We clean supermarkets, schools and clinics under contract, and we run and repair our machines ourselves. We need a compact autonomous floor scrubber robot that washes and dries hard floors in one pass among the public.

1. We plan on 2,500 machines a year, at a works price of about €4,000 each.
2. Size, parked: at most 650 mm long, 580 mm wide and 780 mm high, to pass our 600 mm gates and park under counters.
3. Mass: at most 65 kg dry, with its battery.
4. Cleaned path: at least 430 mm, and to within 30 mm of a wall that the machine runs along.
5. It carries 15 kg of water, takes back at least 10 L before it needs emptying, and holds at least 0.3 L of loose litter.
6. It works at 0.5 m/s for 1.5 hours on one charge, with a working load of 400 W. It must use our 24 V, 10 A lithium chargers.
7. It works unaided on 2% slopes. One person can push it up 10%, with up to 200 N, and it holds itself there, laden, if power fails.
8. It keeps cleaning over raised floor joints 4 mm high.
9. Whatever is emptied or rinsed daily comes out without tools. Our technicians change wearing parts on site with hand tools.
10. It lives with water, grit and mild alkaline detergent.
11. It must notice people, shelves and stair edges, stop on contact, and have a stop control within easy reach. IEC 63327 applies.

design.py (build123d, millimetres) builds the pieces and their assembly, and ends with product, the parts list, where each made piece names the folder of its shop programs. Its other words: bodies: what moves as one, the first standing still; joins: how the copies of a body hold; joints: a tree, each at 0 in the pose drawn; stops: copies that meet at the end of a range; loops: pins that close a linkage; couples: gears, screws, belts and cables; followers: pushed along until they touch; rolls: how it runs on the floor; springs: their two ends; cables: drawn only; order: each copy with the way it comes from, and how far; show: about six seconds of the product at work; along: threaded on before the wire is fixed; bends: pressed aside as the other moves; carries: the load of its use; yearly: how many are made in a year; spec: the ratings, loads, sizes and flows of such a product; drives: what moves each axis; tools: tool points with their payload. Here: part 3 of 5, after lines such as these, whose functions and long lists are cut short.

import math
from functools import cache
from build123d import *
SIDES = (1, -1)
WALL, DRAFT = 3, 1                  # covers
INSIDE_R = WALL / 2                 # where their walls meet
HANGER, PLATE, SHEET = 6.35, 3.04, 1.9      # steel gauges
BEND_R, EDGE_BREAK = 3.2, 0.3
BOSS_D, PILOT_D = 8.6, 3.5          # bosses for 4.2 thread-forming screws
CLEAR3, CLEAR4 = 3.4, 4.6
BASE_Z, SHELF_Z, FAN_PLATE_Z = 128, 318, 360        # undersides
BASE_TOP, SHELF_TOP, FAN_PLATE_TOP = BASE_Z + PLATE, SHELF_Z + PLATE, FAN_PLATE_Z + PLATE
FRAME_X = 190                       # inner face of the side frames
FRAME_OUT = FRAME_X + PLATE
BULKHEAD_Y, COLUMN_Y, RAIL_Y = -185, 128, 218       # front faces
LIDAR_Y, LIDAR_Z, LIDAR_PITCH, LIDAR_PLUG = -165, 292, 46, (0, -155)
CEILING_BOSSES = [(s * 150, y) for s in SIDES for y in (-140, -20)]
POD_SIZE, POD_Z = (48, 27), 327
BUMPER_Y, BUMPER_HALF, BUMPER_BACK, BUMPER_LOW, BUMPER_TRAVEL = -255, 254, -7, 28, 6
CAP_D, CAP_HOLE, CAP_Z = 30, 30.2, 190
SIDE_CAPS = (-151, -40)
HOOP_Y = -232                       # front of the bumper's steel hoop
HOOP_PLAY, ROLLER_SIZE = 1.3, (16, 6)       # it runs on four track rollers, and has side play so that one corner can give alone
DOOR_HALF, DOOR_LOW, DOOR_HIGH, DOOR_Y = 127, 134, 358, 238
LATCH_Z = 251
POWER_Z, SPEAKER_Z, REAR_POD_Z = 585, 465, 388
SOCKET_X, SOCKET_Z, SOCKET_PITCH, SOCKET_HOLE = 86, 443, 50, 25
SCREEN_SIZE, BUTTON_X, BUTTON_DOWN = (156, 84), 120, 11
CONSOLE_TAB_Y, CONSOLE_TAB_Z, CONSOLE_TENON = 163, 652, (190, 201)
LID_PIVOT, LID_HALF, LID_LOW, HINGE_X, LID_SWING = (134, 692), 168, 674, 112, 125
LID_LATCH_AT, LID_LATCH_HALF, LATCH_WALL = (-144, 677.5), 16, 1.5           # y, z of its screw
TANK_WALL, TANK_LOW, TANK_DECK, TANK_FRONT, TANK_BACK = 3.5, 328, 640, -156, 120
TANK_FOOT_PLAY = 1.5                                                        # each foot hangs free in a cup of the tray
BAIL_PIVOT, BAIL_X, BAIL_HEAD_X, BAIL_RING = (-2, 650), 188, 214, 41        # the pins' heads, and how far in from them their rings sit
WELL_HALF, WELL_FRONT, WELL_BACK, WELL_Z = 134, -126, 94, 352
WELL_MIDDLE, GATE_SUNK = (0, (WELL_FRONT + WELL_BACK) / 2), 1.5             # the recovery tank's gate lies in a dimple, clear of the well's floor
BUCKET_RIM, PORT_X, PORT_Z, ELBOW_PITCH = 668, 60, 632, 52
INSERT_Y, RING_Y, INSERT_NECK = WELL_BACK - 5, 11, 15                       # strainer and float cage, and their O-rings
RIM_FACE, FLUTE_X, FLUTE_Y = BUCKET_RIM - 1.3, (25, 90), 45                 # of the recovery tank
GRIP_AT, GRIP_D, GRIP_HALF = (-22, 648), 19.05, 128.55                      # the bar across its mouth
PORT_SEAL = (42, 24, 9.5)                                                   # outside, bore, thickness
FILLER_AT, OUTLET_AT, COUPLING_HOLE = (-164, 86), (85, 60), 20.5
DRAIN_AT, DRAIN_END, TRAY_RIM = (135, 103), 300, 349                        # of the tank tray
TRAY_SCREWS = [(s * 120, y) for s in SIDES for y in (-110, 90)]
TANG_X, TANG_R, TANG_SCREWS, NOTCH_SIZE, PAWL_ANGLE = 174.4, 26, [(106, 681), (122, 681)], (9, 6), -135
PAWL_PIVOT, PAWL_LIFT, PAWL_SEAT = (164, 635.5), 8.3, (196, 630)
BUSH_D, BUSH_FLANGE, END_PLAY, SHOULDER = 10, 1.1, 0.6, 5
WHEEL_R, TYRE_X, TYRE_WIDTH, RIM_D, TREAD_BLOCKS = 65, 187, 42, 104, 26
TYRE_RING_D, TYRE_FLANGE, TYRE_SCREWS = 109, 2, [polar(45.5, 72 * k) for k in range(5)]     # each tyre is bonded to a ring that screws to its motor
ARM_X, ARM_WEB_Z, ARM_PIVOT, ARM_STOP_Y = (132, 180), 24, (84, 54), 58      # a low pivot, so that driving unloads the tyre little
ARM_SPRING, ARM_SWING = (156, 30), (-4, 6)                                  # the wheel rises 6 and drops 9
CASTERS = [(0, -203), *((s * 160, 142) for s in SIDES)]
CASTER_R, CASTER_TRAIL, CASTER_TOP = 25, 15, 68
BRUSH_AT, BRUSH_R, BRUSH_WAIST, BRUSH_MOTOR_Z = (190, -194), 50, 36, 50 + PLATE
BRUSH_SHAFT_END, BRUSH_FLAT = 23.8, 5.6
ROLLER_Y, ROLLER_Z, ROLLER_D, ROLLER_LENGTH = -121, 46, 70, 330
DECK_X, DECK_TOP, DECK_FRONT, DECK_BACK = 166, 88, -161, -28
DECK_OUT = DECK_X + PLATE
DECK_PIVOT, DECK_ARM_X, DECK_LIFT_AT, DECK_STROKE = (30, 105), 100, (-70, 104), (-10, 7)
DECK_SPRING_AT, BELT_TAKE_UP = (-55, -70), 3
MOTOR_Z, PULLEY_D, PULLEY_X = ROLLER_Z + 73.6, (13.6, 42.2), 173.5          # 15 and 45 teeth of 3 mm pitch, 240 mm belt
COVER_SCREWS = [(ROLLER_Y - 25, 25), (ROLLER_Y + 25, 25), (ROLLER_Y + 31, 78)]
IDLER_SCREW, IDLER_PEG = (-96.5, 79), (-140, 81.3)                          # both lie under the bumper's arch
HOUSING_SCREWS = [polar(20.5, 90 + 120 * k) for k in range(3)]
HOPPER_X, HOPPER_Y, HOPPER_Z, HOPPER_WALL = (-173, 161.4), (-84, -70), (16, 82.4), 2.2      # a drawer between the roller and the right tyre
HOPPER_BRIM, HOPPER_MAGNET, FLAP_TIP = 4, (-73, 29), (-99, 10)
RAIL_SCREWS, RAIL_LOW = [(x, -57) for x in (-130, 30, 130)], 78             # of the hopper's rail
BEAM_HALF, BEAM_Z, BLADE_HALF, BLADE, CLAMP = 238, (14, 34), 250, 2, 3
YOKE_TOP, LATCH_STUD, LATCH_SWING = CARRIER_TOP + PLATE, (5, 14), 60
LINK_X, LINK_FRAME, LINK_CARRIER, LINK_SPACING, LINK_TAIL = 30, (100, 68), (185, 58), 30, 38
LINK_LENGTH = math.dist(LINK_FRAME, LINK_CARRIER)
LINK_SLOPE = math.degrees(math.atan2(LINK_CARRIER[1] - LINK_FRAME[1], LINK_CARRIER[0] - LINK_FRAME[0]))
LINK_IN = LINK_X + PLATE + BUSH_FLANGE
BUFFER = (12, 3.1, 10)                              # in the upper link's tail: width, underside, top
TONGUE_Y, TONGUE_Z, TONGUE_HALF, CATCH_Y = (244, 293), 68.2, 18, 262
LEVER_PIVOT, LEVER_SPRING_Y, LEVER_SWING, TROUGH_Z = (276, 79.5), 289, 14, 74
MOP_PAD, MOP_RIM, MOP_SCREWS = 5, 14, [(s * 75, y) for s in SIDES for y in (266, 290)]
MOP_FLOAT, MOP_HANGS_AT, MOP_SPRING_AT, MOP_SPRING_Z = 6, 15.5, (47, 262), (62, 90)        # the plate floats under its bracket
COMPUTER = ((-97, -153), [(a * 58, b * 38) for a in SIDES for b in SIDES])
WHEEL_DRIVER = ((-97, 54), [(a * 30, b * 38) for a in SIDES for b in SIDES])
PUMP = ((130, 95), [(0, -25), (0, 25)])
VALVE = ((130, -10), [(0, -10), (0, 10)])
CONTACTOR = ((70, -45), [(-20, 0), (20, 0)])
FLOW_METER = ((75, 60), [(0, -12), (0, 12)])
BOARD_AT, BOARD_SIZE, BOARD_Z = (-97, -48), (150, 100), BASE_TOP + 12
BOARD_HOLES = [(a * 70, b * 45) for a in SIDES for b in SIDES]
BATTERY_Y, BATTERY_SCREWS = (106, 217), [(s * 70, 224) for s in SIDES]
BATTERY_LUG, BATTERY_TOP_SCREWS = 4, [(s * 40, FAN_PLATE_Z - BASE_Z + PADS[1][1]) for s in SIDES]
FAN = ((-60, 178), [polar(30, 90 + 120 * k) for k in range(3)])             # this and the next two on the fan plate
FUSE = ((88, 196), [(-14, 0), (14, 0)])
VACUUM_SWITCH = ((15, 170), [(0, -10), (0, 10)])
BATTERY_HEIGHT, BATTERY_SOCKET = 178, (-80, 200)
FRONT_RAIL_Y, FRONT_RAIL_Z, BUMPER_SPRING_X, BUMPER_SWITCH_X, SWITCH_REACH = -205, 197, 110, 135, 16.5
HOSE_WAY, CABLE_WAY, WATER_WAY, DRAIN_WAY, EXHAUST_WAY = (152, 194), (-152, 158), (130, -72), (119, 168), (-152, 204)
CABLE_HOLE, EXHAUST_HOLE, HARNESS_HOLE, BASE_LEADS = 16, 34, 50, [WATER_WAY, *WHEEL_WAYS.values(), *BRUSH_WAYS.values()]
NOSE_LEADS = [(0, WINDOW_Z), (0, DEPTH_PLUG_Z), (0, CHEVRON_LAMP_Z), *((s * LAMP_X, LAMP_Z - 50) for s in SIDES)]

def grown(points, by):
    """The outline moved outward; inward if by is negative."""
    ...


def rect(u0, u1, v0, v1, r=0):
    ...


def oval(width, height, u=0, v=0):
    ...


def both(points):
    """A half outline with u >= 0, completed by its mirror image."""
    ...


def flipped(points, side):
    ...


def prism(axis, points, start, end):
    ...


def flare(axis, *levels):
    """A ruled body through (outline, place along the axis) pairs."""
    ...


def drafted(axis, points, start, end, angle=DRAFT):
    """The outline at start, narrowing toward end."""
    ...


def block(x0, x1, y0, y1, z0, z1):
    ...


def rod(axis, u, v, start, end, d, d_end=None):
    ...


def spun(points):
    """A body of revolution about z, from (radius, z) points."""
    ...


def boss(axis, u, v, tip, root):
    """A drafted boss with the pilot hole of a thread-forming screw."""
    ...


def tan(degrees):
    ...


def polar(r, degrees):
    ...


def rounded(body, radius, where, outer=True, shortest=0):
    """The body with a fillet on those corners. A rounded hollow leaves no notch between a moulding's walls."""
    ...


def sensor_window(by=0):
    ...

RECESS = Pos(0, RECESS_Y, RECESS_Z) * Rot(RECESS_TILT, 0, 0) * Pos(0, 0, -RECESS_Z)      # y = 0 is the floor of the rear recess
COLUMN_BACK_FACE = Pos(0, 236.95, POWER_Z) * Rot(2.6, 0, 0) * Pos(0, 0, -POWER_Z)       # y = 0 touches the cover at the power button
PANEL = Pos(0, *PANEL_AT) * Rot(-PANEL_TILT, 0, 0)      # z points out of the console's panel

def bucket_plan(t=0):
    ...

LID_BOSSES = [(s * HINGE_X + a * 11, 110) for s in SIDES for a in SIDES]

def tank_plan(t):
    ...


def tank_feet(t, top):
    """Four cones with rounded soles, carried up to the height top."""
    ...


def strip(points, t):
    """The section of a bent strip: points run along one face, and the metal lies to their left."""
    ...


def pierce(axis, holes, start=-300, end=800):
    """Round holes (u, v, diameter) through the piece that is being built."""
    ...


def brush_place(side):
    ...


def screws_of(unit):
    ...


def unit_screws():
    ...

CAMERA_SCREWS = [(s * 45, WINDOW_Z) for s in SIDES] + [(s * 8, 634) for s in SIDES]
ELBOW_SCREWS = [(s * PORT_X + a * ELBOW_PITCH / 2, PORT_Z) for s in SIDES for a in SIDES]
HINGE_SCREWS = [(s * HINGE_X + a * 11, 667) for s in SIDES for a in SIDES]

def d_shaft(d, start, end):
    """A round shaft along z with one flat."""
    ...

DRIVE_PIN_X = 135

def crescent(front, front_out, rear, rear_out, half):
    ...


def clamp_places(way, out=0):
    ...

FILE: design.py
def link(tail):
    """A channel with its frame pivot at the origin and its other pivot along y."""
    x, top = LINK_IN + PLATE, 9.5 + BEND_R + PLATE
    with BuildPart() as channel:
        add(prism("y", strip([(x, 0), (x, top), (-x, top), (-x, 0)], PLATE), 22, LINK_LENGTH - 22))
        add([prism("x", rect(-10 - tail * (s > 0), LINK_LENGTH + 10, -9.5, 9.5, 8), s * LINK_IN, s * x) for s in SIDES])
        pierce("x", [(0, 0, BUSH_D), (LINK_LENGTH, 0, BUSH_D)])
        if tail:
            add(prism("x", rect(-LINK_TAIL - 11, -LINK_TAIL + 11, 0, BUFFER[2] + 4, 5), LINK_IN, x))
            add(prism("x", rect(-LINK_TAIL - BUFFER[0] / 2, -LINK_TAIL + BUFFER[0] / 2, -3.1, BUFFER[2], 1), 0, 50), mode=Mode.SUBTRACT)      # the actuator's pin presses on the lower edge to lift
    return channel.part


def make_upper_link():
    return link(LINK_TAIL + 1)


def make_link_buffer():
    """The actuator presses the blades down through it, and it lets them ride 5 mm up over a bump"""
    width, low, high = BUFFER
    with BuildPart() as buffer:
        add(prism("z", [(-width / 2, low), (width / 2, low), (width / 2, high, 1), (-width / 2, high, 1)], 0, 3))
    return buffer.part


def make_lower_link():
    return link(0)


def make_guide_roller():
    with BuildPart() as roller:
        add(spun([(3.15, 0.2), (7, 0.2), (7.2, 4), (11.8, 4), (12, 0), (17, 0, 4.9), (17, 13, 4.9), (12, 13), (11.8, 7.7), (3.15, 7.7)]))
    return roller.part


def mop_outline(t=0):
    """A crescent behind the squeegee."""
    return [(-248 + t, 209 + t), (0, 243 + t, "arc"), (248 - t, 209 + t), (248 - t, 216 - t), (0, 322 - t, "arc"), (-248 + t, 216 - t)]


def make_mop_pad():
    with BuildPart() as pad:
        add(prism("z", mop_outline(), 0, MOP_PAD))
    return pad.part


def mop_post(t):
    """A hollow stop behind the bracket, open to the rear."""
    return drafted("z", rect(-22.5 + t, 22.5 - t, 297 + t, 325), MOP_PAD, 72 - t, 0.6) & prism("x", [(290, 0), (317.4, 0), (313, 80), (290, 80)], -30, 30)


def spring_cross(x, y, start, end, width, thickness=1.8):
    """Two crossed blades: the seat or the peg of a light spring."""
    return [drafted("z", rect(x - a, x + a, y - b, y + b), start, end, 0.6) for a, b in ((width / 2, thickness / 2), (thickness / 2, width / 2))]


def mop_spring_posts(t):
    return [rod("z", s * MOP_SPRING_AT[0], MOP_SPRING_AT[1], MOP_PAD, MOP_SPRING_Z[0] - t, 15 - 2 * t, 13.6 - 2 * t) for s in SIDES]


def make_mop_plate():
    """A ribbed tray; the pad clings to its underside. Its four cups ride on the bracket's bosses, so that the blades can go lower than the pad."""
    tray = lambda t: flare("z", (mop_outline(t + 0.2), MOP_PAD + t), (mop_outline(t + 0.2 * (1 if not t else -1) + 0.2), MOP_RIM))
    (x, y), seat = MOP_SPRING_AT, MOP_SPRING_Z[0]
    with BuildPart() as plate:
        add(tray(0) - tray(2.2))
        ribs = [Pos(u, 240) * Rot(0, 0, -u / 14) * drafted("z", rect(-0.8, 0.8, -45, 90), 6, 13, 0.6) for s in SIDES for u in (s * 94, s * 124, s * 154, s * 184, s * 214)]
        hoop = flare("z", *((crescent((283.9 - half, 482), 0, (283.9 + half, 482), 0, 250), z) for half, z in ((0.9, 6), (0.8, 12))))
        add([rib & tray(1) for rib in (*ribs, hoop)])
        add([mop_post(0), *mop_spring_posts(0), *(blade for s in SIDES for blade in spring_cross(s * x, y, seat, seat + 5, 8.4))])
        add([rod("z", u, v, MOP_PAD + 1, MOP_HANGS_AT + 2.4, 18.2, 17.8) for u, v in MOP_SCREWS])
        add([rod("z", u, v, MOP_PAD, MOP_HANGS_AT, 13.8, 13.4) for u, v in MOP_SCREWS], mode=Mode.SUBTRACT)
        stop = mop_post(2.2) - drafted("z", rect(-1.3, 1.3, 290, 312), 72, MOP_PAD - 1, 0.55)
        add([rounded(stop, 1.1, lambda p: p.Z > MOP_PAD + 1 and p.Y < 310), *mop_spring_posts(2.2)], mode=Mode.SUBTRACT)
        pierce("z", [(u, v, BOSS_D + 0.8) for u, v in MOP_SCREWS])
    return rounded(plate.part, 0.8, lambda p: abs(p.Z - MOP_PAD - 2.2) < 0.01, outer=False)       # roots of the rim, ribs and posts


def mop_box(t):
    outer = flare("z", (rect(-70 + t, 70 - t, 246.5 + t, 320 - t, 6 - t), MOP_RIM + MOP_FLOAT), (rect(-68 + t, 68 - t, 248 + t, 313 - t, 6 - t), 104))
    roof = prism("x", [(240, 0), (330, 0), (330, 96 - t), (240, 103 - t)], -80, 80)
    bed = prism("x", [(220, 110), (220, TROUGH_Z - t), (295.5 - t, TROUGH_Z - t), (296.1 - t, 10), (350, 10), (350, 110)], -40, 40)
    trough = drafted("z", rect(-24.4 - t, 24.4 + t, 230, 345), 110, 10, 0.55) & bed        # for the lever, and down the back for the plate's stop
    feet = drafted("z", rect(-88 + t, 88 - t, 252 + t, 304 - t, 4 - t), MOP_RIM + MOP_FLOAT, 28 - t)
    return (outer & roof) + feet - trough


def make_mop_bracket():
    """It slides on to the carrier's tongue, between the floor of its trough and two lips."""
    side, floor = TONGUE_HALF + 0.3, TROUGH_Z - 2.5
    rail = [(13, TONGUE_Z - 0.3), (side, TONGUE_Z - 0.3), (side + 0.1, floor + 1), (side + 2.7, floor + 1), (side + 2.5, TONGUE_Z - 3), (13, TONGUE_Z - 3)]
    with BuildPart() as bracket:
        add(rounded(mop_box(0), 1, lambda p: p.Z > 25, outer=False))
        stop = Vector(0, TONGUE_Y[1], floor)        # this corner stays square, for the tongue's end to butt on
        add(rounded(mop_box(2.5), 1.2, lambda p: p.Z > MOP_RIM + MOP_FLOAT + 1 and (p - stop).length > 1), mode=Mode.SUBTRACT)
        add([prism("y", flipped(rail, s), 256, 288) for s in SIDES])
        add([boss("z", x, y, MOP_HANGS_AT, 26) for x, y in MOP_SCREWS])
        for s in SIDES:
            at, seat = (s * MOP_SPRING_AT[0], MOP_SPRING_AT[1]), MOP_SPRING_Z[1]
            add([*spring_cross(*at, 100, seat, 13), *spring_cross(*at, seat, seat - 5, 8.4, 1.5)])
        add([rod("z", s * MOP_SPRING_AT[0], 281, 105, 97, 18, 16) - mop_box(0.9) for s in SIDES], mode=Mode.SUBTRACT)
        add(rod("z", 0, LEVER_SPRING_Y, TROUGH_Z - 1, TROUGH_Z + 3, 5.8, 5.4))
        add([prism("z", flipped(rect(12.5, side + 0.05, 255.5, 288.5), s), TONGUE_Z + 1, TROUGH_Z + 1) for s in SIDES], mode=Mode.SUBTRACT)
        add(prism("z", rect(-8, 8, CATCH_Y - 10.8, CATCH_Y + 1, 1), floor - 1, TROUGH_Z + 1), mode=Mode.SUBTRACT)
        add(prism("y", both([(side + 4.4, 10), (side + 1, floor)]), 240, 252), mode=Mode.SUBTRACT)
        pierce("x", [(*LEVER_PIVOT, 4.98)])
    return bracket.part


def make_mop_lever():
    """Its two teeth ride up on a 17 degree ramp and drop into the tongue; a toe on the pad lifts them."""
    (y, z), sole = LEVER_PIVOT, TROUGH_Z + 0.05
    pad = [(259, 100), (259.2, 108), (262, 108), (275, 100.5), (302, 100), (302, 97.5), (274.5, 98), (262.1, 105), (261.9, 100)]
    cheek = [(259.3, sole), (y + 0.7, sole), (y + 14, sole + 13.3 * tan(LEVER_SWING)), (296, 99), (275, 99.5), (261.5, 106.5), (259.5, 106.5), (259, 100)]
    tooth = [(CATCH_Y - 9.3, 100), (CATCH_Y - 9, TONGUE_Z + 3.3), (CATCH_Y - 1, TONGUE_Z + 0.8), (CATCH_Y - 0.4, TONGUE_Z + 0.8), (CATCH_Y - 0.1, 100), (261, 101), (259.5, 100)]
    with BuildPart() as lever:
        add([prism("x", pad, -24, 24), *(prism("x", tooth, -8, 8) & prism("y", flipped([(4.4, 65), (6.6, 65), (7, 102), (4, 102)], s), 250, 270) for s in SIDES)])
        add([prism("x", cheek, -24, 24) & prism("y", flipped([(20.3, 110), (24, 110), (24, 70), (20.7, 70)], s), 250, 300) for s in SIDES])
        add(prism("y", both([(22.7, 67), (23.05, 100), (22.95, 109)]), 250, 310), mode=Mode.INTERSECT)
        add(rod("z", 0, LEVER_SPRING_Y, 99, 94.5, 5.8, 5.4))
        pierce("x", [(y, z, 5.3)])
    return lever.part


# ---------------------------------------------------------------- Tanks

def tray_body(t):
    return drafted("z", grown(tank_plan(0), 2.4 - t), TRAY_RIM, SHELF_TOP + t, 1.4) + tank_feet(t - WALL - TANK_FOOT_PLAY, SHELF_TOP + t)


def make_tank_tray():
    """Its rim centres the tank before the valve reaches the coupling. Its floor is tight: spilt water leaves by the drain only."""
    with BuildPart() as tray:
        add(tray_body(0) - tray_body(WALL))
        add([drafted("z", rect(x - 1, x + 1, -135, 100), SHELF_TOP + 1, TANK_LOW) for x in (-165, -60, 0, 55, 165)])      # the tank stands on these ribs
        add([drafted("z", rect(s * 140 - 1.2, s * 140 + 1.2, y - 1.8, y + 1.8), SHELF_TOP + 1, 337) for s in SIDES for y in (TANK_FRONT + 0.8, TANK_BACK - 2.8)])      # and between these
        add(tank_feet(-TANK_FOOT_PLAY, TANK_LOW + 1), mode=Mode.SUBTRACT)
        add([rod("z", *DRAIN_AT, SHELF_TOP, DRAIN_END, 13, 12.5), *(rod("z", x, y, SHELF_TOP + 1, TANK_LOW - 1, 15, 14.8) for x, y in CEILING_BOSSES)])      # domes over screw heads
        add([rod("z", *DRAIN_AT, SHELF_TOP + WALL, DRAIN_END, 8.6, 9.1), *(rod("z", x, y, SHELF_TOP, SHELF_TOP + 3.7, 10, 9.8) for x, y in CEILING_BOSSES)], mode=Mode.SUBTRACT)
        pierce("z", [(x, y, CLEAR4) for x, y in TRAY_SCREWS] + [(*OUTLET_AT, COUPLING_HOLE)])
    return tray.part


def flutes(t):
    """Upright grooves that stiffen the recovery tank's walls against the vacuum; each runs out under the rim."""
    section = lambda mouth, floor, depth: both([(mouth + 1.08 * t, -2), (floor + 0.7 * t, depth + t)])
    groove = flare("z", (section(15, 7.5, 20), WELL_Z - 1), (section(10.5, 5, 12.5), 662)) & prism("x", [(-3, 340), (30, 340), (30, 624 + 1.4 * t), (-3, 657 + 1.4 * t)], -30, 30)
    ends = [Pos(s * x, y) * Rot(0, 0, turn) for y, turn in ((WELL_FRONT + 2, 0), (WELL_BACK - 2, 180)) for s in SIDES for x in FLUTE_X]
    return [place * groove for place in (*ends, *(Pos(s * (WELL_HALF - 2), GRIP_AT[0] + a * FLUTE_Y) * Rot(0, 0, 90 * s) for s in SIDES for a in SIDES))]


@cache
def bucket_body(t):
    dimple = rod("z", *WELL_MIDDLE, WELL_Z + t - 0.5, WELL_Z + t + GATE_SUNK, 24 + 0.8 * t, 16 + 0.8 * t)
    return flare("z", (bucket_plan(0.4 * t + 7.6), WELL_Z + t), (bucket_plan(t + 4.6), WELL_Z + 3 + 0.4 * t), (bucket_plan(t), RIM_FACE)) - [*flutes(t), dimple]


def make_recovery_tank():
    """Over the last of its way down, two wedges on its front push its spigots into the port seals."""
    wedge = [(WELL_FRONT + 3.5, 612), (WELL_FRONT + 0.65, 634), (WELL_FRONT + 0.1, RIM_FACE - 1), (WELL_FRONT + 3.5, RIM_FACE - 1)]
    with BuildPart() as tank:
        add([bucket_body(0), prism("z", bucket_plan(-5), RIM_FACE - 2.5, RIM_FACE)])
        add(prism("z", bucket_plan(-3.1), RIM_FACE, BUCKET_RIM) - prism("z", bucket_plan(-1.1), RIM_FACE, BUCKET_RIM))      # the bead that sinks into the lid's gasket
        add([rod("y", s * PORT_X, PORT_Z, WELL_BACK - 4, COLUMN_Y - 0.68 * PORT_SEAL[2], 31.4, 30.6) for s in SIDES])
        add([prism("x", wedge, s * PORT_X - 1.2, s * PORT_X + 1.2) for s in SIDES])
        add(bucket_body(WALL), mode=Mode.SUBTRACT)
        add([rod("y", s * PORT_X, PORT_Z, WELL_BACK - 8, COLUMN_Y, 24.88, 25.7) for s in SIDES], mode=Mode.SUBTRACT)
        pierce("x", [(*GRIP_AT, 4.2)])
    return tank.part


def make_tank_grip():
    """The recovery tank is lifted by this bar, which also holds its sides apart"""
    with BuildPart() as grip:
        add(rod("x", 0, 0, -GRIP_HALF, GRIP_HALF, GRIP_D))
        add([rod("x", 0, 0, s * GRIP_HALF, s * (GRIP_HALF - 15), 4) for s in SIDES], mode=Mode.SUBTRACT)
    return grip.part


def make_lid_gasket():
    """A channel of closed-cell sponge on the lid's rib; the vacuum pulls the lid down on it with 400 N."""
    with BuildPart() as gasket:
        add(prism("z", bucket_plan(-6.2), BUCKET_RIM - 1.2, BUCKET_RIM + 9) - prism("z", bucket_plan(2), 660, 690))
        add(prism("z", bucket_plan(-2.9), BUCKET_RIM + 3, 690) - prism("z", bucket_plan(-1.3), 660, 690), mode=Mode.SUBTRACT)
    return gasket.part


def make_port_seal():
    with BuildPart() as seal:
        with BuildSketch():
            Circle(PORT_SEAL[0] / 2)
            Circle(PORT_SEAL[1] / 2, mode=Mode.SUBTRACT)
        extrude(amount=PORT_SEAL[2])
    return seal.part


def make_filler_cap():
    """A soft cap that grips the neck with a ring; the pinhole lets air in as the pump draws."""
    with BuildPart() as cap:
        add(spun([(0.75, 0), (18.05, 0), (18.1, -5), (17.85, -6.5), (17.85, -7.5), (18.7, -12), (21.2, -12), (20.8, 2.5, 2), (0.75, 2.5)]))
        with BuildSketch(Plane.XY.offset(-12)):
            with PolarLocations(21, 10):
                Rectangle(3, 2.4)
        extrude(amount=11, taper=1)
    return cap.part


def bail_body(t):
    """A U of channel section that folds forward into the top of the tank."""
    y, z = BAIL_PIVOT
    outer = drafted("z", both([(BAIL_X - t, -153 + t, 24 - t), (BAIL_X - t, y + 9 - t)]), z - 10 + 0.1, z + 7 - t)
    return outer - drafted("z", both([(BAIL_X - 14 + t, -139 - t, 10 + t), (BAIL_X - 14 + t, 30)]), z + 8, z - 11)


def make_tank_handle():
    y, z = BAIL_PIVOT
    with BuildPart() as handle:
        add(bail_body(0) - rounded(bail_body(WALL), INSIDE_R, lambda p: p.Z > z + 3))
        add(prism("x", [(y - 2, z - 10), (y + 10, z - 10), (y + 10, z - 3), (y + 6, z - 7.5)], -200, 200), mode=Mode.SUBTRACT)       # clears the tank as it rises
        pierce("x", [(y, z, 6.3)])
    return handle.part


# ---------------------------------------------------------------- Control board and bought units

def make_control_board():
    with BuildPart() as board:
        with BuildSketch():
            Rectangle(*BOARD_SIZE)
            with Locations(BOARD_HOLES):
                Circle(1.6, mode=Mode.SUBTRACT)
        extrude(amount=1.6)
    return board.part


def tapped(screws, d=4, depth=9):
    """Tapped holes in the underside of a unit."""
    pierce("z", [(x, y, d) for x, y in screws], 0, depth)


def hexagon(across):
    return [polar(across / math.sqrt(3), 60 * k) for k in range(6)]


def make_hub_stator():
    """Axle and windings of the hub motor; z = 0 is the inner face of the tyre."""
    with BuildPart() as stator:
        add(spun([(0, -21), (6, -21), (6, -7), (10, -7), (10, 6), (44, 6), (44, 29), (0, 29)]))
        add([block(-7, 7, s * 5, s * 7, -21, -7) for s in SIDES], mode=Mode.SUBTRACT)
    return stator.part


def make_hub_rotor():
    with BuildPart() as rotor:
        add(spun([(10.05, 1), (RIM_D / 2, 1), (RIM_D / 2, 35), (2.5, 35), (2.5, 29.2), (44.5, 29.2), (44.5, 5.8), (10.05, 5.8)]))
        pierce("z", [(u, v, 3) for u, v in TYRE_SCREWS], 30.5, 36)
    return rotor.part


def make_caster_stem():
    with BuildPart() as stem:
        add(spun([(0, -10), (6, -10), (6, -4), (16, -4), (16, 0), (4, 0), (4, 15), (0, 15)]))
    return stem.part


def make_caster_fork():
    drop = CASTER_R - CASTER_TOP
    with BuildPart() as fork:
        add(prism("x", [(-16, -8), (20, -8), (CASTER_TRAIL + 10, drop - 8, 7), (CASTER_TRAIL - 6, drop - 8, 7)], -13, 13))
        add(block(-10.6, 10.6, -30, 40, -60, -14), mode=Mode.SUBTRACT)
        add([rod("z", 0, 0, -12, -4.1, 36), rod("x", CASTER_TRAIL, drop, -13, 13, 6), *(rod("x", CASTER_TRAIL, drop, s * 13, s * 15.5, 10) for s in SIDES)])
        pierce("z", [(0, 0, 12.1)], -10.1, 0)
    return fork.part


def make_caster_wheel():
    with BuildPart() as wheel:
        add(spun([(3.05, -10.4), (8, -10.4), (9, -9), (18, -9), (19, -10), (CASTER_R, -10, 5), (CASTER_R, 10, 5), (19, 10), (18, 9), (9, 9), (8, 10.4), (3.05, 10.4)]))
    return wheel.part


BRUSH_MOTOR_SCREWS = [(-9, s * 10.5) for s in SIDES]


def make_brush_motor():
    with BuildPart() as motor:
        add(spun([(4.05, 0), (18, 0), (18, 32), (17, 32), (17, 68), (0, 68), (0, 12.1), (4.05, 12.1)]))
        tapped(BRUSH_MOTOR_SCREWS, 3, 8)
    return motor.part


def make_brush_motor_shaft():
    with BuildPart() as shaft:
        add([rod("z", 0, 0, 47, BRUSH_MOTOR_Z + 12, 8), d_shaft(8, BRUSH_SHAFT_END, 47)])
        pierce("z", [(0, 0, 4)], BRUSH_SHAFT_END, 36)
    return shaft.part


def make_bristle_ring():
    tuft = Solid.make_cylinder(1.7, 40, Plane((18.5, 0, 29), z_dir=(29.1, 0, -27.9)))
    with BuildPart() as brush:
        add(rod("z", 0, 0, 26, 34, 44) - (rod("z", 0, 0, 26, 34, 14.1) & block(-8, BRUSH_FLAT + 0.05, -8, 8, 26, 34)))
        add([Rot(0, 0, 120 * group + 86 + 12 * k) * tuft for group in range(3) for k in range(5)])
    return brush.part


def make_roller():
    """Twelve rows of tufts on a core; the left end has a slot for the drive pin."""
    half = ROLLER_LENGTH / 2
    with BuildPart() as roller:
        with BuildSketch():
            Circle(21)
            with PolarLocations(ROLLER_D / 2 - 7.6, 12):
                Rectangle(15, 3.5)
        extrude(amount=half, both=True)
        add([rod("z", 0, 0, s * half, s * 143, 36) for s in SIDES] + [rod("z", 0, 0, s * 144, s * 123.8, d) for s, d in zip(SIDES, (16.2, 15.96))], mode=Mode.SUBTRACT)
        add(block(-13, 13, -2.1, 2.1, DRIVE_PIN_X - 3, 144), mode=Mode.SUBTRACT)
    return roller.part


def make_roller_motor():
    """z = 0 is its mounting face; the shaft points along z."""
    with BuildPart() as motor:
        add(spun([(3.05, 2.5), (9, 2.5), (9, 0), (26, 0), (26, -100, 3), (0, -100), (0, -20.1), (3.05, -20.1)]))
        pierce("z", [(s * 19, 0, 4) for s in SIDES], -9, 0)
    return motor.part


def make_roller_motor_shaft():
    with BuildPart() as shaft:
        add([rod("z", 0, 0, -20, 5, 6), d_shaft(6, 5, 18.5)])
    return shaft.part


def make_motor_pulley():
    r = PULLEY_D[0] / 2
    with BuildPart() as pulley:
        add(spun([(0, -1.3), (r + 2.5, -1.3), (r + 2.5, -0.3), (r, -0.3), (r, 9.3), (r + 2.5, 9.3), (r + 2.5, 10.3), (0, 10.3)]))
        add(d_shaft(5.98, -2, 12), mode=Mode.SUBTRACT)
    return pulley.part


def make_roller_pulley():
    r = PULLEY_D[1] / 2
    with BuildPart() as pulley:
        add(spun([(6.05, -1.5), (8, -1.5), (8, -0.8), (r, -0.8), (r, 10), (5, 10), (5, -0.9), (6.05, -0.9)]))
        pierce("x", [(0, 4.5, 4)], 0, 30)
    return pulley.part


def belt_loop(more):
    small, large = (d / 2 + more for d in PULLEY_D)
    span = MOTOR_Z - ROLLER_Z
    slope = math.degrees(math.asin((large - small) / span))
    (u0, v0), (u1, v1) = polar(large, slope), polar(small, slope)
    return [(-u0, v0), (0, -large, "arc"), (u0, v0), (u1, span + v1), (0, span + small, "arc"), (-u1, span + v1)]


def make_belt():
    with BuildPart() as belt:
        add(prism("x", belt_loop(1.3), 0, 9) - prism("x", belt_loop(0), 0, 9))
    return belt.part


LIFT_SCREWS = [(s * 13, 35) for s in SIDES]


def make_lift_actuator():
    """A motor beside a lead screw; it stands on the base plate with its rod down."""
    with BuildPart() as actuator:
        add([prism("z", rect(-19, 19, -17, 48, 6), 0, 26), rod("z", 0, 0, 26, 88, 30), rod("z", 0, 31, 26, 78, 28)])
        pierce("z", [(0, 0, 16.1)], 0, 70)
        tapped(LIFT_SCREWS)
    return actuator.part


def make_lift_rod():
    """The origin is the middle of the fork's pin."""
    with BuildPart() as ram:
        add(rod("z", 0, 0, -7, 75, 16))
        add(block(-1.9, 1.9, -9, 9, -8, 20), mode=Mode.SUBTRACT)
        pierce("x", [(0, 0, 5)])
        pierce("x", [(0, 0, 6.05)], 0, 10)
    return ram.part


def case(length, width, tall, screws, fins=0):
    with BuildPart() as unit:
        with BuildSketch():
            RectangleRounded(length, width, 4)
        extrude(amount=tall)
        if fins:
            with BuildSketch(Plane.XY.offset(tall)):
                with GridLocations(length / (fins + 1), 0, fins, 1):
                    Rectangle(length / (fins + 1) - 3, width)
            extrude(amount=-8, mode=Mode.SUBTRACT)
        tapped(screws)
    return unit.part


def make_computer():
    return case(140, 102, 48, COMPUTER[1], 12)


def make_wheel_driver():
    """It stands on the foot under its middle."""
    with BuildPart() as driver:
        add(case(140, 96, 32, WHEEL_DRIVER[1], 8))
        add([block(s * 42, s * 75, -50, 50, 0, 3) for s in SIDES], mode=Mode.SUBTRACT)
    return driver.part


def make_contactor():
    with BuildPart() as contactor:
        add([case(56, 36, 12, CONTACTOR[1]), rod("z", 0, 0, 12, 50, 34), *(rod("z", s * 9, pole, 50, 58, 6) for s in SIDES for pole in (-10, 0, 10))])
    return contactor.part


def make_fuse_holder():
    """It hangs under the fan plate, with its four fuses toward the battery door."""
    with BuildPart() as holder:
        add([case(56, 36, 30, FUSE[1]), *(block(x - 2.5, x + 2.5, -20, -18, 6, 25) for x in (-18, -6, 6, 18))])
    return holder.part


def make_flow_meter():
    """Inlet and outlet point up."""
    with BuildPart() as meter:
        add([case(30, 44, 26, FLOW_METER[1]), *(rod("z", 0, y, 26, 40, 7) for y in (0, 14))])
        add([*(rod("z", 0, y, 16, 40, 4.5) for y in (0, 14)), block(-3, 3, -3, 17, 14, 20)], mode=Mode.SUBTRACT)
    return meter.part


def make_vacuum_switch():
    with BuildPart() as switch:
        add([case(30, 36, 24, VACUUM_SWITCH[1]), rod("z", 0, 0, 24, 32, 4)])
    return switch.part


def make_pot_magnet():
    with BuildPart() as magnet:
        add([rod("z", 0, 0, 0, 4.5, 16), rod("z", 0, 0, -8, 0, 4)])
    return magnet.part


def make_pump():
    """A diaphragm pump: the inlet points up, the outlet forward."""
    with BuildPart() as pump:
        add([case(40, 70, 12, PUMP[1]), rod("y", 0, 28, -10, 55, 34), block(-20, 20, -35, -10, 12, 48), rod("z", 0, -22, 48, 62, 7), rod("y", 0, 30, -49, -35, 7)])
        add([rod("z", 0, -22, 28, 62, 4.5), rod("y", 0, 30, -49, -20, 4.5)], mode=Mode.SUBTRACT)
    return pump.part


def make_solenoid_valve():
    with BuildPart() as valve:
        add([case(26, 34, 38, VALVE[1]), rod("z", 0, 0, 38, 66, 24), rod("y", 0, 30, -29, 29, 7)])
        pierce("y", [(0, 30, 4.5)])
    return valve.part


PLUG_NOSE = [(-14, -6), (14, -6), (14, 2), (10, 6), (-14, 6)]


def make_battery():
    front, back = BATTERY_Y
    with BuildPart() as battery:
        add(prism("y", rect(-104, 104, 0, BATTERY_HEIGHT, 8), front, back))
        add([block(x - 14, x + 14, back, y + 6, 0, 2) for x, y in BATTERY_SCREWS])
        add([prism("y", rect(x - 14, x + 14, 170, z - BASE_TOP + 9, 3), back - BATTERY_LUG, back) for x, z in BATTERY_TOP_SCREWS])
        pierce("y", [(x, z - BASE_TOP, CLEAR4) for x, z in BATTERY_TOP_SCREWS], back - BATTERY_LUG, back)
        add(prism("y", rect(-45, 45, 120, 148, 8), back - 14, back), mode=Mode.SUBTRACT)      # grip
        pierce("z", [(x, y, CLEAR4) for x, y in BATTERY_SCREWS], 0, 3)
        add(Pos(*BATTERY_SOCKET, BATTERY_HEIGHT) * prism("z", PLUG_NOSE, -14, 1), mode=Mode.SUBTRACT)
    return battery.part


def make_battery_plug():
    """Keyed by one cut corner, and a little tight in its socket; it is reached through the door, and drawn out upward."""
    nose = grown(PLUG_NOSE, 0.02)
    with BuildPart() as plug:
        add([prism("z", rect(-18, 18, -10, 10, 3), 0, 24), flare("z", (grown(nose, -0.6), -13), (nose, -11), (nose, 0))])
    return plug.part


FAN_OUTLET = 40


def make_suction_fan():
    """On rubber feet, inlet up; the air leaves through a tangential outlet that turns down into the exhaust hose."""
    x, y = (a - b for a, b in zip(EXHAUST_WAY, FAN[0]))
    with BuildPart() as fan:
        add(spun([(0, 8), (36, 8), (36, 58), (44, 60), (44, 100, 6), (15, 104), (15, 122), (0, 122)]))
        add([*(rod("z", u, v, 0, 8, 12) for u, v in FAN[1]), rod("x", 0, 112, 0, 24, 4)])
        add(Pos(x, y, FAN_OUTLET) * elbow(30, 25, 20, 18, -x - 30))
        add([rod("z", 0, 0, 80, 122, 25), rod("z", 0, 0, 62, 95, 76), rod("x", y, FAN_OUTLET + 38, x + 22, -8, 26)], mode=Mode.SUBTRACT)
        tapped(FAN[1])
    return fan.part


def elbow(outer, bore, radius, before, after):
    """A pipe that starts along z and turns toward x."""
    with BuildPart() as pipe:
        with BuildLine():
            FilletPolyline((0, 0, 0), (0, 0, before + radius), (radius + after, 0, before + radius), radius=radius)
        with BuildSketch():
            Circle(outer / 2)
            Circle(bore / 2, mode=Mode.SUBTRACT)
        sweep()
    return pipe.part


def make_port_elbow():
    with BuildPart() as port:
        add(prism("z", oval(36, ELBOW_PITCH + 14), 0, 3))
        pierce("z", [(0, 0, 27), *((0, s * ELBOW_PITCH / 2, CLEAR4) for s in SIDES)])
        add(elbow(30, 25, 20, 7, 18))
    return port.part


def make_hose_cuff():
    return elbow(30, 25, 19, 15, 12)


def make_hose_clip():
    with BuildPart() as clip:
        add([rod("z", 0, 0, 0, 9, 31.4), block(-23, -14, -8, 8, 0, 9), rod("y", -19, 4.5, 8, 12, 7)])
        pierce("z", [(0, 0, 30)])
    return clip.part

def port_spigot(start):
    """Along y, with the groove of an O-ring 22 x 2."""
    return rod("y", 0, 0, start, 18, 24.8) - (rod("y", 0, 0, RING_Y - 1.3, RING_Y + 1.3, 26) - rod("y", 0, 0, 0, 18, 22.05))


def make_strainer():
    """A slotted basket on a spigot, which points along y."""
    with BuildPart() as strainer:
        add([Pos(0, -INSERT_NECK) * prism("z", rect(-38, 38, -54, -2, 8), -60, 18), port_spigot(-3 - INSERT_NECK)])
        add([Pos(0, -INSERT_NECK) * prism("z", rect(-36, 36, -52, -4, 6), -58, 18), rod("y", 0, 0, -6 - INSERT_NECK, 18, 19.6)], mode=Mode.SUBTRACT)
        add([Pos(0, -INSERT_NECK) * block(x - 1.5, x + 1.5, -46, -10, -60, -57) for x in range(-28, 29, 7)], mode=Mode.SUBTRACT)
    return strainer.part


FLOAT_Y = -28 - INSERT_NECK


def make_float_valve():
    """A cage under the air outlet; the rising water lifts its ball on to the seat."""
    with BuildPart() as valve:
        add([rod("z", 0, FLOAT_Y, -78, 16, 48), port_spigot(FLOAT_Y + 18)])
        add([Pos(0, FLOAT_Y) * spun([(0, -76), (22, -76), (22, -20), (12, -16), (12, -13), (22, -13), (22, 14), (0, 14)]), rod("y", 0, 0, FLOAT_Y + 14, 18, 19.6)], mode=Mode.SUBTRACT)
        add([Pos(0, FLOAT_Y) * Rot(0, 0, 60 * k) * block(-30, 30, -5, 5, -68, -26) for k in range(3)], mode=Mode.SUBTRACT)
    return valve.part


def make_o_ring():
    with BuildPart() as seal:
        Torus(12, 1)
    return seal.part


def make_float_ball():
    with BuildPart() as ball:
        Sphere(19)
    return ball.part


def make_tank_valve():
    with BuildPart() as valve:
        add(spun([(3, -16), (5.5, -16), (6, -15), (6, -1.5), (11, -1.5), (11, 0), (8, 0), (8, 11), (7.5, 12), (3, 12)]))
    return valve.part


def make_tank_coupling():
    """Its funnel catches the tank's valve within 4 all round."""
    with BuildPart() as coupling:
        add(spun([(2.3, -38), (3.5, -38), (3.5, -26), (10, -24), (10, 0), (14, 0), (14, 2), (10, 2), (6.05, -3), (6.05, -16), (2.3, -19)]))
    return coupling.part


LIDAR_SCREWS = [(a * LIDAR_PITCH / 2, b * LIDAR_PITCH / 2) for a in SIDES for b in SIDES]


def make_lidar():
    """It hangs from its flange, at z = 0."""
    with BuildPart() as lidar:
        add([prism("z", rect(-29, 29, -29, 29, 5), -6, 0), spun([(0, -6), (23, -6), (22.5, -30), (20, -49, 3), (0, -49)])])
        pierce("z", [(x, y, 3) for x, y in LIDAR_SCREWS], -6, 0)
    return lidar.part


def make_stereo_camera():
    with BuildPart() as camera:
        add(prism("z", rect(-74, 74, -11, 11, 6), 0, 23))
        add([rod("z", x, 0, 23, 26, d) for x, d in ((-62, 15), (-22, 13), (-4, 7), (62, 15))])
        tapped([(x, 0) for x, _ in CAMERA_SCREWS[:2]])
    return camera.part


def make_depth_camera():
    with BuildPart() as camera:
        add(prism("x", [(BULKHEAD_Y, 618), (-193, 618), (-210, 645), (-208, 650), (BULKHEAD_Y, 650)], -14, 14))
        pierce("y", [(x, z, 4) for x, z in CAMERA_SCREWS[2:]], BULKHEAD_Y - 9, BULKHEAD_Y)
    return camera.part


def make_ultrasonic_pod():
    with BuildPart() as pod:
        add(flare("z", *((grown(oval(*POD_SIZE), by), z) for by, z in ((-0.3, -13), (0.5, -7), (0.25, -5), (0.25, 0), (-1, 1)))))
        add([rod("z", s * 11, 0, 0.2, 2, 19) - rod("z", s * 11, 0, 0, 2, 15) for s in SIDES], mode=Mode.SUBTRACT)
    return pod.part


def make_floor_sensor():
    with BuildPart() as sensor:
        add([flare("y", *((sensor_window(by), y) for by, y in ((-0.2, -5), (0.45, -3.6), (0.25, -3), (0.25, 0)))), prism("y", rect(-12, 12, -6.5, 6.5, 2), 0, 8)])
        add([rod("y", s * 4.5, 0, -6, -4.4, 6) for s in SIDES], mode=Mode.SUBTRACT)       # emitter and receiver
    return sensor.part


def make_bumper_switch():
    """Its lock nut draws up against the front rail, and sets the gap: it trips 3.5 into the bumper's travel."""
    with BuildPart() as switch:
        add([rod("z", 0, 0, 0, 30, 8), rod("z", 0, 0, 30, 34, 6), prism("z", hexagon(13), SWITCH_REACH - 4, SWITCH_REACH)])
    return switch.part


def make_roller_stud():
    width = ROLLER_SIZE[1]
    with BuildPart() as stud:
        add([shoulder_screw(8, width + 1, 6, 9, 12, 3), rod("z", 0, 0, 0, 0.5, 10)])
    return stud.part


def make_track_roller():
    d, width = ROLLER_SIZE
    return sleeve(d, 8.05, width, 0.6)


def make_light_bar():
    with BuildPart() as bar:
        add(prism("z", rect(-5, 5, -65, 65, 2), 0, 3))
    return bar.part


def make_touchscreen():
    with BuildPart() as screen:
        add([prism("z", rect(-85, 85, -45, 45, 2), -5, 0), prism("z", rect(-70, 70, -32, 36, 3), -13, -5)])
    return screen.part


def make_stop_button():
    with BuildPart() as button:
        add(spun([(0, -14), (11, -14), (11, 0), (15, 0), (15, 9), (16.5, 9), (16.5, 24), (20, 25), (20, 31, 3), (12, 34), (0, 35)]))
    return button.part


def make_stop_contacts():
    with BuildPart() as contacts:
        add([rod("z", 0, 0, -15, 0, 30), prism("z", rect(-15, 15, -17, 17, 2), -42, -15)])
        pierce("z", [(0, 0, 22)], -14, 0)
    return contacts.part


def make_go_button():
    with BuildPart() as button:
        add(spun([(0, -26), (11, -26), (11, 0), (20, 0), (20, 5), (15, 16), (12.5, 16), (12.5, 15), (11.5, 15), (11.5, 17), (0, 17.5)]))
    return button.part


def make_power_button():
    with BuildPart() as button:
        add(spun([(0, -24), (11, -24), (11, 0), (13.5, 0), (13, 1.8), (10.5, 1.8), (10.5, 1.2), (0, 1.4)]))
    return button.part


def nut(d, across, thick):
    with BuildPart() as body:
        add(prism("z", hexagon(across), 0, thick))
        pierce("z", [(0, 0, d)])
    return body.part


def weld_nut(d, across, thick):
    with BuildPart() as body:
        add(prism("z", rect(-across / 2, across / 2, -across / 2, across / 2, 1), 0, thick))
        pierce("z", [(0, 0, d)])
    return body.part


def make_charge_socket():
    """With its sprung flap shut."""
    with BuildPart() as socket:
        add([prism("z", rect(-31, 31, -31, 31, 6), 0, 3), flare("z", (rect(-21, 21, -24, 24, 8), 3), (rect(-20, 20, -23, 23, 7), 11)), rod("z", 0, 0, -26, 0, 24)])
        add([block(-8, 8, 20, 37, 2, 9), rod("z", 0, -24, 7, 11, 13)])
        pierce("z", [(a * SOCKET_PITCH / 2, b * SOCKET_PITCH / 2, CLEAR4) for a in SIDES for b in SIDES])
    return socket.part


def make_charge_lamp():
    with BuildPart() as lamp:
        add([prism("z", [(-12, -12, 11.5), (26, -12), (26, 12), (-12, 12, 11.5)], 0, 0.8), rod("z", 0, 0, 0.8, 2, 6), rod("z", 0, 0, -14, 0, 11.8)])
    return lamp.part


def make_speaker():
    with BuildPart() as speaker:
        add(spun([(17, 0), (20, 0), (20, -3), (11, -9), (11, -16), (0, -16), (0, -5), (6, -5)]))
    return speaker.part


def make_hinge_leaf():
    """The fixed half of a friction hinge, with its stop; the origin is the middle of its pin."""
    face = COLUMN_Y + PLATE - LID_PIVOT[0]
    stop = [tuple(Vector(r, -1).rotate(Axis.Z, 180 - LID_SWING))[:2] for r in (2, 7.5)]
    with BuildPart() as leaf:
        add([block(-18, 18, face, face + 2.5, -32, -2), rod("x", 0, 0, -18, 18, 8)])
        add(block(-8.1, 8.1, -5, 5, -5, 5), mode=Mode.SUBTRACT)
        add([rod("x", 0, 0, -9, 9, 4), prism("x", [*stop, (6.5, 4), (6.5, -8), (face + 1, -8), (face + 1, -3)], -8, 8) - rod("x", 0, 0, -9, 9, 8.6)])
        pierce("y", [(s * 11, HINGE_SCREWS[0][1] - LID_PIVOT[1], CLEAR4) for s in SIDES])
    return leaf.part


def make_hinge_arm():
    with BuildPart() as arm:
        add([block(-18, 18, -30, -12, -12.5, -10), prism("x", [(-13, -12.5), (-8, -12.5), (-8, -2), (0, -2), (0, 1), (-10.5, 1), (-10.5, -10), (-13, -10)], -8, 8),
             rod("x", 0, 0, -8, 8, 8)])
        pierce("x", [(0, 0, 4.05)])
        pierce("z", [(s * 11, LID_BOSSES[0][1] - LID_PIVOT[0], CLEAR4) for s in SIDES])
    return arm.part


def make_door_latch():
    """A plastic spring: one leg grips the door, the other has the barb and a finger tab."""
    x = DOOR_HALF - 16
    section = [(x - 4, 239.5), (x - 4, DOOR_Y - 0.1), (x, DOOR_Y), (x, DOOR_Y - WALL), (x - 4, DOOR_Y - WALL + 0.1), (x - 4, 233.5), (x, 233.5), (x, 219, 3), (x + 21, 219, 3),
               (x + 21, 227), (x + 23.5, 233.2), (x + 21, 233.2), (x + 21, 241.5),
               (x + 19.5, 241.5), (x + 19.5, 220.5, 1.5), (x + 1.5, 220.5, 1.5), (x + 1.5, 239.5)]
    with BuildPart() as latch:
        add(prism("z", section, LATCH_Z - 16, LATCH_Z + 16))
    return latch.part


def make_lid_latch():
    """A plastic spring under the lid's front edge; its barb catches under the white riser, and a finger draws its tab back."""
    (y, z), leg, catch, t = LID_LATCH_AT, TANK_FRONT - 1.6, 685.55, LATCH_WALL
    section = [(y + 5.5, z), (y - 6 - t, z, 2), (y - 6 - t, 660 + t, 1.5), (leg + t, 660 + t, 1.5), (leg + t, 688), (leg + 4.5, 687.5), (leg + 4.5, 689), (leg, 689.5), (leg, catch),
               (leg - 3.2, catch), (leg, 678), (leg, 660, 3), (y - 6, 660, 3), (y - 6, z - t, 0.5), (y + 5.5, z - t)]
    with BuildPart() as latch:
        add(prism("x", section, -LID_LATCH_HALF, LID_LATCH_HALF))
        pierce("z", [(0, y, CLEAR4)])
    return latch.part


def make_squeegee_latch():
    """A clamping lever with a steel loop and a nylon roller for the finger; its hub has a ratchet, so that it can be set to point rearward when tight."""
    d, length = LATCH_STUD
    with BuildPart() as latch:
        add([rod("z", 0, 0, -length, 0, d), rod("z", 0, 0, 0, 10, 16), prism("z", rect(-7, 7, 0, 40, 2), 0.5, 3), prism("y", rect(-9, 9, 0.5, 33, 2), 37, 43), rod("x", 40, 9, -11, 11, 6)])
        add(prism("y", rect(-6.5, 6.5, 3, 30.5, 1), 30, 50), mode=Mode.SUBTRACT)
        add([rod("x", 40, 9.5, -6, 6, 12), rod("x", 40, 9, -9, 9, 5)])
    return latch.part


# ---------------------------------------------------------------- Standard parts; a screw bears on z = 0 and points to -z

def screw(d, length, head_d, head, key=0, domed=False):
    r = head_d / 2
    crown = [(r, 0.2 * head), (0.8 * r, 0.7 * head, "arc"), (0.42 * r, head)] if domed else [(r, head - 0.4), (r - 0.4, head)]
    with BuildPart() as body:
        add(spun([(0, -length), (0.38 * d, -length), (d / 2, 0.12 * d - length), (d / 2, 0), (r, 0), *crown, (0, head)]))
        recess = [prism("z", hexagon(key), 0.4 * head, head + 1)] if key else [block(-a, a, -b, b, 0.5 * head, head + 1) for a, b in ((0.4 * r, 0.4), (0.4, 0.4 * r))]
        add(recess, mode=Mode.SUBTRACT)
    return body.part


def button_screw(d, length):
    return screw(d, length, 1.9 * d, 0.55 * d, {3: 2, 4: 2.5, 5: 3}[d], True)


def shoulder_screw(d, shoulder, thread, length, head_d, head):
    """It seats on the end of its shoulder, at z = 0."""
    with BuildPart() as body:
        add([Pos(0, 0, shoulder) * screw(thread, shoulder + length, head_d, head, d / 2), rod("z", 0, 0, 0, shoulder, d)])
    return body.part


def thumb_screw():
    with BuildPart() as body:
        add(spun([(0, -10), (1.6, -10), (2, -9.6), (2, 0), (4, 0), (4, 6), (8, 6, 0.4), (8, 9.5, 0.4), (0, 9.5)]))
        with BuildSketch(Plane.XY.offset(6)):
            with PolarLocations(8, 20):
                Rectangle(0.6, 0.6, rotation=45)
        extrude(amount=3.5, mode=Mode.SUBTRACT)
    return body.part


def countersunk_screw():
    with BuildPart() as body:
        add(spun([(0, -6), (1.5, -6), (1.5, -1.86), (3.36, 0), (0, 0)]))
        add(prism("z", hexagon(2), -1.1, 1), mode=Mode.SUBTRACT)
    return body.part


def sleeve(outer, bore, length, start=0):
    with BuildPart() as body:
        add(rod("z", 0, 0, start, start + length, outer))
        if bore:
            pierce("z", [(0, 0, bore)])
    return body.part


def headed_pin(d, length, head_d, head):
    with BuildPart() as pin:
        add(spun([(0, -length), (d / 2 - 0.4, -length), (d / 2, 0.8 - length), (d / 2, 0), (head_d / 2, 0), (head_d / 2 - 0.5, head), (0, head)]))
    return pin.part


def make_bail_pin():
    """The ring in its groove keeps the bail's leg from springing off."""
    with BuildPart() as pin:
        add(headed_pin(6, BAIL_RING + 3, 11, 1.2))
        add(sleeve(8, 5, 0.8, -BAIL_RING - 0.05), mode=Mode.SUBTRACT)
    return pin.part


def make_e_clip():
    with BuildPart() as clip:
        add(sleeve(11, 5, 0.7))
        add(prism("z", [(0, -2), (6, -2.6), (6, 2.6), (0, 2)], 0, 1), mode=Mode.SUBTRACT)
    return clip.part


def cable_bush(d, grip):
    r = d / 2 + 0.015
    with BuildPart() as bush:
        add(spun([(r - 1.5, -grip), (r - 0.3, -grip), (r, 0.4 - grip), (r, 0), (r + 1.5, 0), (r + 1.5, 1.4), (r - 1.5, 1.4)]))
    return bush.part


def make_bush():
    with BuildPart() as bush:
        add(spun([(4.03, END_PLAY), (7.5, END_PLAY), (7.5, BUSH_FLANGE), (BUSH_D / 2, BUSH_FLANGE), (BUSH_D / 2, BUSH_FLANGE + PLATE), (4.03, BUSH_FLANGE + PLATE)]))
    return bush.part


# Springs, as fitted: wire, outer diameter, active coils, free length, fitted length
WHEEL_SPRING = (3.5, 26, 13, 120.5, BASE_Z - ARM_WEB_Z - PLATE)     # 155 N on each tyre: with empty tanks and the brush down, all casters still bear
DECK_SPRING = (1.6, 20.7, 8, 80, BASE_Z - DECK_TOP)                 # with the deck's weight, 55 N on the roller
BUMPER_SPRING = (1.4, 20.5, 5, 34, FRONT_RAIL_Y - HOOP_Y - PLATE)
LEVER_SPRING = (0.9, 8.2, 10, 30, 97.65 - TROUGH_Z)                 # 9 N; the mop drags with 4
MOP_SPRING = (0.7, 10.4, 12, 45, MOP_SPRING_Z[1] - MOP_SPRING_Z[0])         # with its weight, 9 N on the pad
PAWL_SPRING = (0.9, 10.4, 7, 36, CONSOLE_TAB_Z - PAWL_SEAT[1])


def spring(wire, outer, coils, free, fitted):
    return sleeve(outer, outer - 2 * wire, fitted)


def make_wheel_spring():
    return spring(*WHEEL_SPRING)


def make_deck_spring():
    return spring(*DECK_SPRING)


def make_bumper_spring():
    return spring(*BUMPER_SPRING)


def make_lever_spring():
    return spring(*LEVER_SPRING)


def make_mop_spring():
    return spring(*MOP_SPRING)


def make_pawl_spring():
    return spring(*PAWL_SPRING)


# ---------------------------------------------------------------- Places, and the table of fixings

UP, DOWN, LEFT, RIGHT, BACK, AHEAD = (0, 0, 1), (0, 0, -1), (1, 0, 0), (-1, 0, 0), (0, 1, 0), (0, -1, 0)
OUTWARD = {1: LEFT, -1: RIGHT}


def aim(at, way, across=None):
    """A place whose z points along way."""
    return Location(Plane(at, x_dir=across or (BACK if way[0] else LEFT), z_dir=way))


def wheel_place(side):
    return aim((side * TYRE_X, 0, WHEEL_R), OUTWARD[side], UP)


def roller_place(side=1):
    return aim((0, ROLLER_Y, ROLLER_Z), OUTWARD[side])


def link_place(level):
    return Pos(0, LINK_FRAME[0], LINK_FRAME[1] + level * LINK_SPACING) * Rot(LINK_SLOPE, 0, 0)


def on_recess(x, z, out=0):
    return RECESS * aim((x, out, z), BACK, RIGHT)


def button_place(side):
    return PANEL * Pos(side * BUTTON_X, BUTTON_DOWN, 0)


def bumper_side(y):
    return BUMPER_HALF - 3 + 3.2 * (y - BUMPER_Y) / (10 - BUMPER_Y)


ROLLER_MOTOR = aim((DECK_X, ROLLER_Y, MOTOR_Z), LEFT)
POWER_BUTTON = COLUMN_BACK_FACE * aim((0, 0, POWER_Z), BACK)
ARM_MIDDLE = sum(ARM_X) / 2
ARM_FACES = (ARM_X[0] + PLATE + BUSH_FLANGE, ARM_X[1] - PLATE - BUSH_FLANGE)
ARM_PIVOTS = {s: [aim((s * x, *ARM_PIVOT), OUTWARD[s * way]) for x, way in zip(ARM_FACES, (-1, 1))] for s in SIDES}
DECK_PIVOTS = [aim((s * (DECK_ARM_X - BUSH_FLANGE), *DECK_PIVOT), OUTWARD[s]) for s in SIDES]
LINK_PIVOTS = {(level, end): [aim((s * (LINK_X + PLATE), y, z + level * LINK_SPACING), OUTWARD[s]) for s in SIDES] for level in (0, 1) for end,
               (y, z) in (("frame", LINK_FRAME), ("carrier", LINK_CARRIER))}
BULKHEAD_BACK, COLUMN_BACK = BULKHEAD_Y + SHEET, COLUMN_Y + PLATE
HOOP_ROLLERS = [aim((s * FRAME_OUT, y, CAP_Z), OUTWARD[s]) for s in SIDES for y in SIDE_CAPS]
PAWL_X = TANG_X + HANGER / 2
HANDS = {1: "left", -1: "right"}

# What is fixed, with which piece, the body that carries it, and the places
FIXINGS = [
    ("hoop nuts", "Weld nut M6", "frame", [aim((s * FRAME_X, y, CAP_Z), OUTWARD[-s]) for s in SIDES for y in SIDE_CAPS]),
    ("hose way", "Harness bush", "frame", [Pos(*HOSE_WAY, BASE_TOP)]),
    ("column ways", "Harness bush", "frame", [Pos(*at, FAN_PLATE_TOP) for at in (CABLE_WAY, HOSE_WAY)]),
    ("exhaust ways", "Exhaust bush", "frame", [Pos(*EXHAUST_WAY, z) for z in (BASE_TOP, FAN_PLATE_TOP)]),
    ("standoffs", "Standoff", "frame", [aim((x, y, BOARD_Z), DOWN) for x, y in screws_of((BOARD_AT, BOARD_HOLES))]),
    ("base leads", "Plate cable bush", "frame", [Pos(x, y, BASE_TOP) for x, y in BASE_LEADS]),
    ("nose leads", "Sheet cable bush", "frame", [aim((x, BULKHEAD_BACK, z), BACK) for x, z in NOSE_LEADS]),
    ("board", "Screw M3x8", "frame", [Pos(x, y, BOARD_Z + 1.6) for x, y in screws_of((BOARD_AT, BOARD_HOLES))]),
    ("board feet", "Screw M3x8", "frame", [aim((x, y, BASE_Z), DOWN) for x, y in screws_of((BOARD_AT, BOARD_HOLES))]),
    ("units", "Screw M4x10", "frame", [aim((x, y, BASE_Z), DOWN) for x, y in unit_screws()]),
    ("fan", "Screw M4x10", "frame", [aim((x, y, FAN_PLATE_Z), DOWN) for x, y in screws_of(FAN) + screws_of(VACUUM_SWITCH)]),
    ("fuses", "Screw M4x10", "frame", [Pos(x, y, FAN_PLATE_TOP) for x, y in screws_of(FUSE)]),
    ("elbows", "Screw M4x6", "frame", [aim((x, COLUMN_BACK + 3, z), BACK) for x, z in ELBOW_SCREWS]),
    ("casters", "Lock nut M8", "frame", [Pos(x, y, CASTER_TOP + PLATE) for x, y in CASTERS]),
    ("brush motors", "Screw M3x8", "frame", [brush_place(s) * aim((x, y, BRUSH_MOTOR_Z - PLATE), DOWN) for s in SIDES for x, y in BRUSH_MOTOR_SCREWS]),
    *((f"{HANDS[s]} brush washer", "Large washer", f"{HANDS[s]} brush", [brush_place(s) * aim((0, 0, BRUSH_SHAFT_END), DOWN)]) for s in SIDES),
    *((f"{HANDS[s]} brush", "Screw M4x10", f"{HANDS[s]} brush", [brush_place(s) * aim((0, 0, BRUSH_SHAFT_END - 1), DOWN)]) for s in SIDES),
    ("upper seats", "Spring seat", "frame", [aim((s * ARM_SPRING[0], ARM_SPRING[1], BASE_Z), DOWN) for s in SIDES] + [aim((*DECK_SPRING_AT, BASE_Z), DOWN)]),
    ("deck seat", "Spring seat", "deck", [Pos(*DECK_SPRING_AT, DECK_TOP)]),
    ("rail seats", "Spring seat", "frame", [aim((s * BUMPER_SPRING_X, FRONT_RAIL_Y, FRONT_RAIL_Z), AHEAD) for s in SIDES]),
    ("hoop seats", "Spring seat", "bumper", [aim((s * BUMPER_SPRING_X, HOOP_Y + PLATE, FRONT_RAIL_Z), BACK) for s in SIDES]),
    *((f"{HANDS[s]} seat", "Spring seat", f"{HANDS[s]} arm", [Pos(s * ARM_SPRING[0], ARM_SPRING[1], ARM_WEB_Z + PLATE)]) for s in SIDES),
    *((f"{HANDS[s]} bushes", "Bush", f"{HANDS[s]} arm", ARM_PIVOTS[s]) for s in SIDES),
    *((f"{HANDS[s]} axle", "Axle nut", f"{HANDS[s]} arm", [aim((s * (ARM_X[1] - PLATE), 0, WHEEL_R), OUTWARD[-s])]) for s in SIDES),
    *((f"{HANDS[s]} tyre ring", "Countersunk screw M3x6", f"{HANDS[s]} wheel", [wheel_place(s) * Pos(u, v, 35 + TYRE_FLANGE) for u, v in TYRE_SCREWS]) for s in SIDES),
    *((f"{HANDS[s]} wheel cover", "Screw M5x8", f"{HANDS[s]} wheel", [wheel_place(s) * Pos(0, 0, 37.5)]) for s in SIDES),
    ("arm stops", "Pivot screw", "frame", [aim((s * ARM_FACES[0], ARM_STOP_Y, ARM_PIVOT[1]), OUTWARD[-s]) for s in SIDES]),
    ("arm pivots", "Pivot screw", "frame", ARM_PIVOTS[1] + ARM_PIVOTS[-1]),
    ("deck bushes", "Bush", "deck", DECK_PIVOTS),
    ("deck pivots", "Pivot screw", "frame", DECK_PIVOTS),
    ("bearing housing", "Countersunk screw M3x6", "deck", [roller_place() * Pos(u, v, 172) for u, v in HOUSING_SCREWS]),
    ("roller motor", "Screw M4x10", "deck", [ROLLER_MOTOR * Pos(s * 19, 0, PLATE) for s in SIDES]),
    ("belt cover", "Screw M4x6", "deck", [aim((DECK_OUT + 2.5, y, z), LEFT) for y, z in COVER_SCREWS]),
    ("idler cover", "Thumb screw", "deck", [aim((-DECK_OUT - 3, *IDLER_SCREW), RIGHT)]),
    ("hopper rail", "Screw M4x10", "deck", [Pos(x, y, DECK_TOP) for x, y in RAIL_SCREWS]),
    ("magnet nut", "Nut M4", "hopper", [aim((HOPPER_X[1] - HOPPER_WALL, *HOPPER_MAGNET), RIGHT)]),
    ("lower bushes", "Bush", "lower link", LINK_PIVOTS[0, "frame"] + LINK_PIVOTS[0, "carrier"]),
    ("upper bushes", "Bush", "upper link", LINK_PIVOTS[1, "frame"] + LINK_PIVOTS[1, "carrier"]),
    ("links to frame", "Pivot screw", "frame", LINK_PIVOTS[0, "frame"] + LINK_PIVOTS[1, "frame"]),
    ("links to carrier", "Pivot screw", "squeegee", LINK_PIVOTS[0, "carrier"] + LINK_PIVOTS[1, "carrier"]),
    ("clamps", "Clamp screw", "squeegee beam", [place for way in SIDES for place in clamp_places(way, BLADE + CLAMP)]),
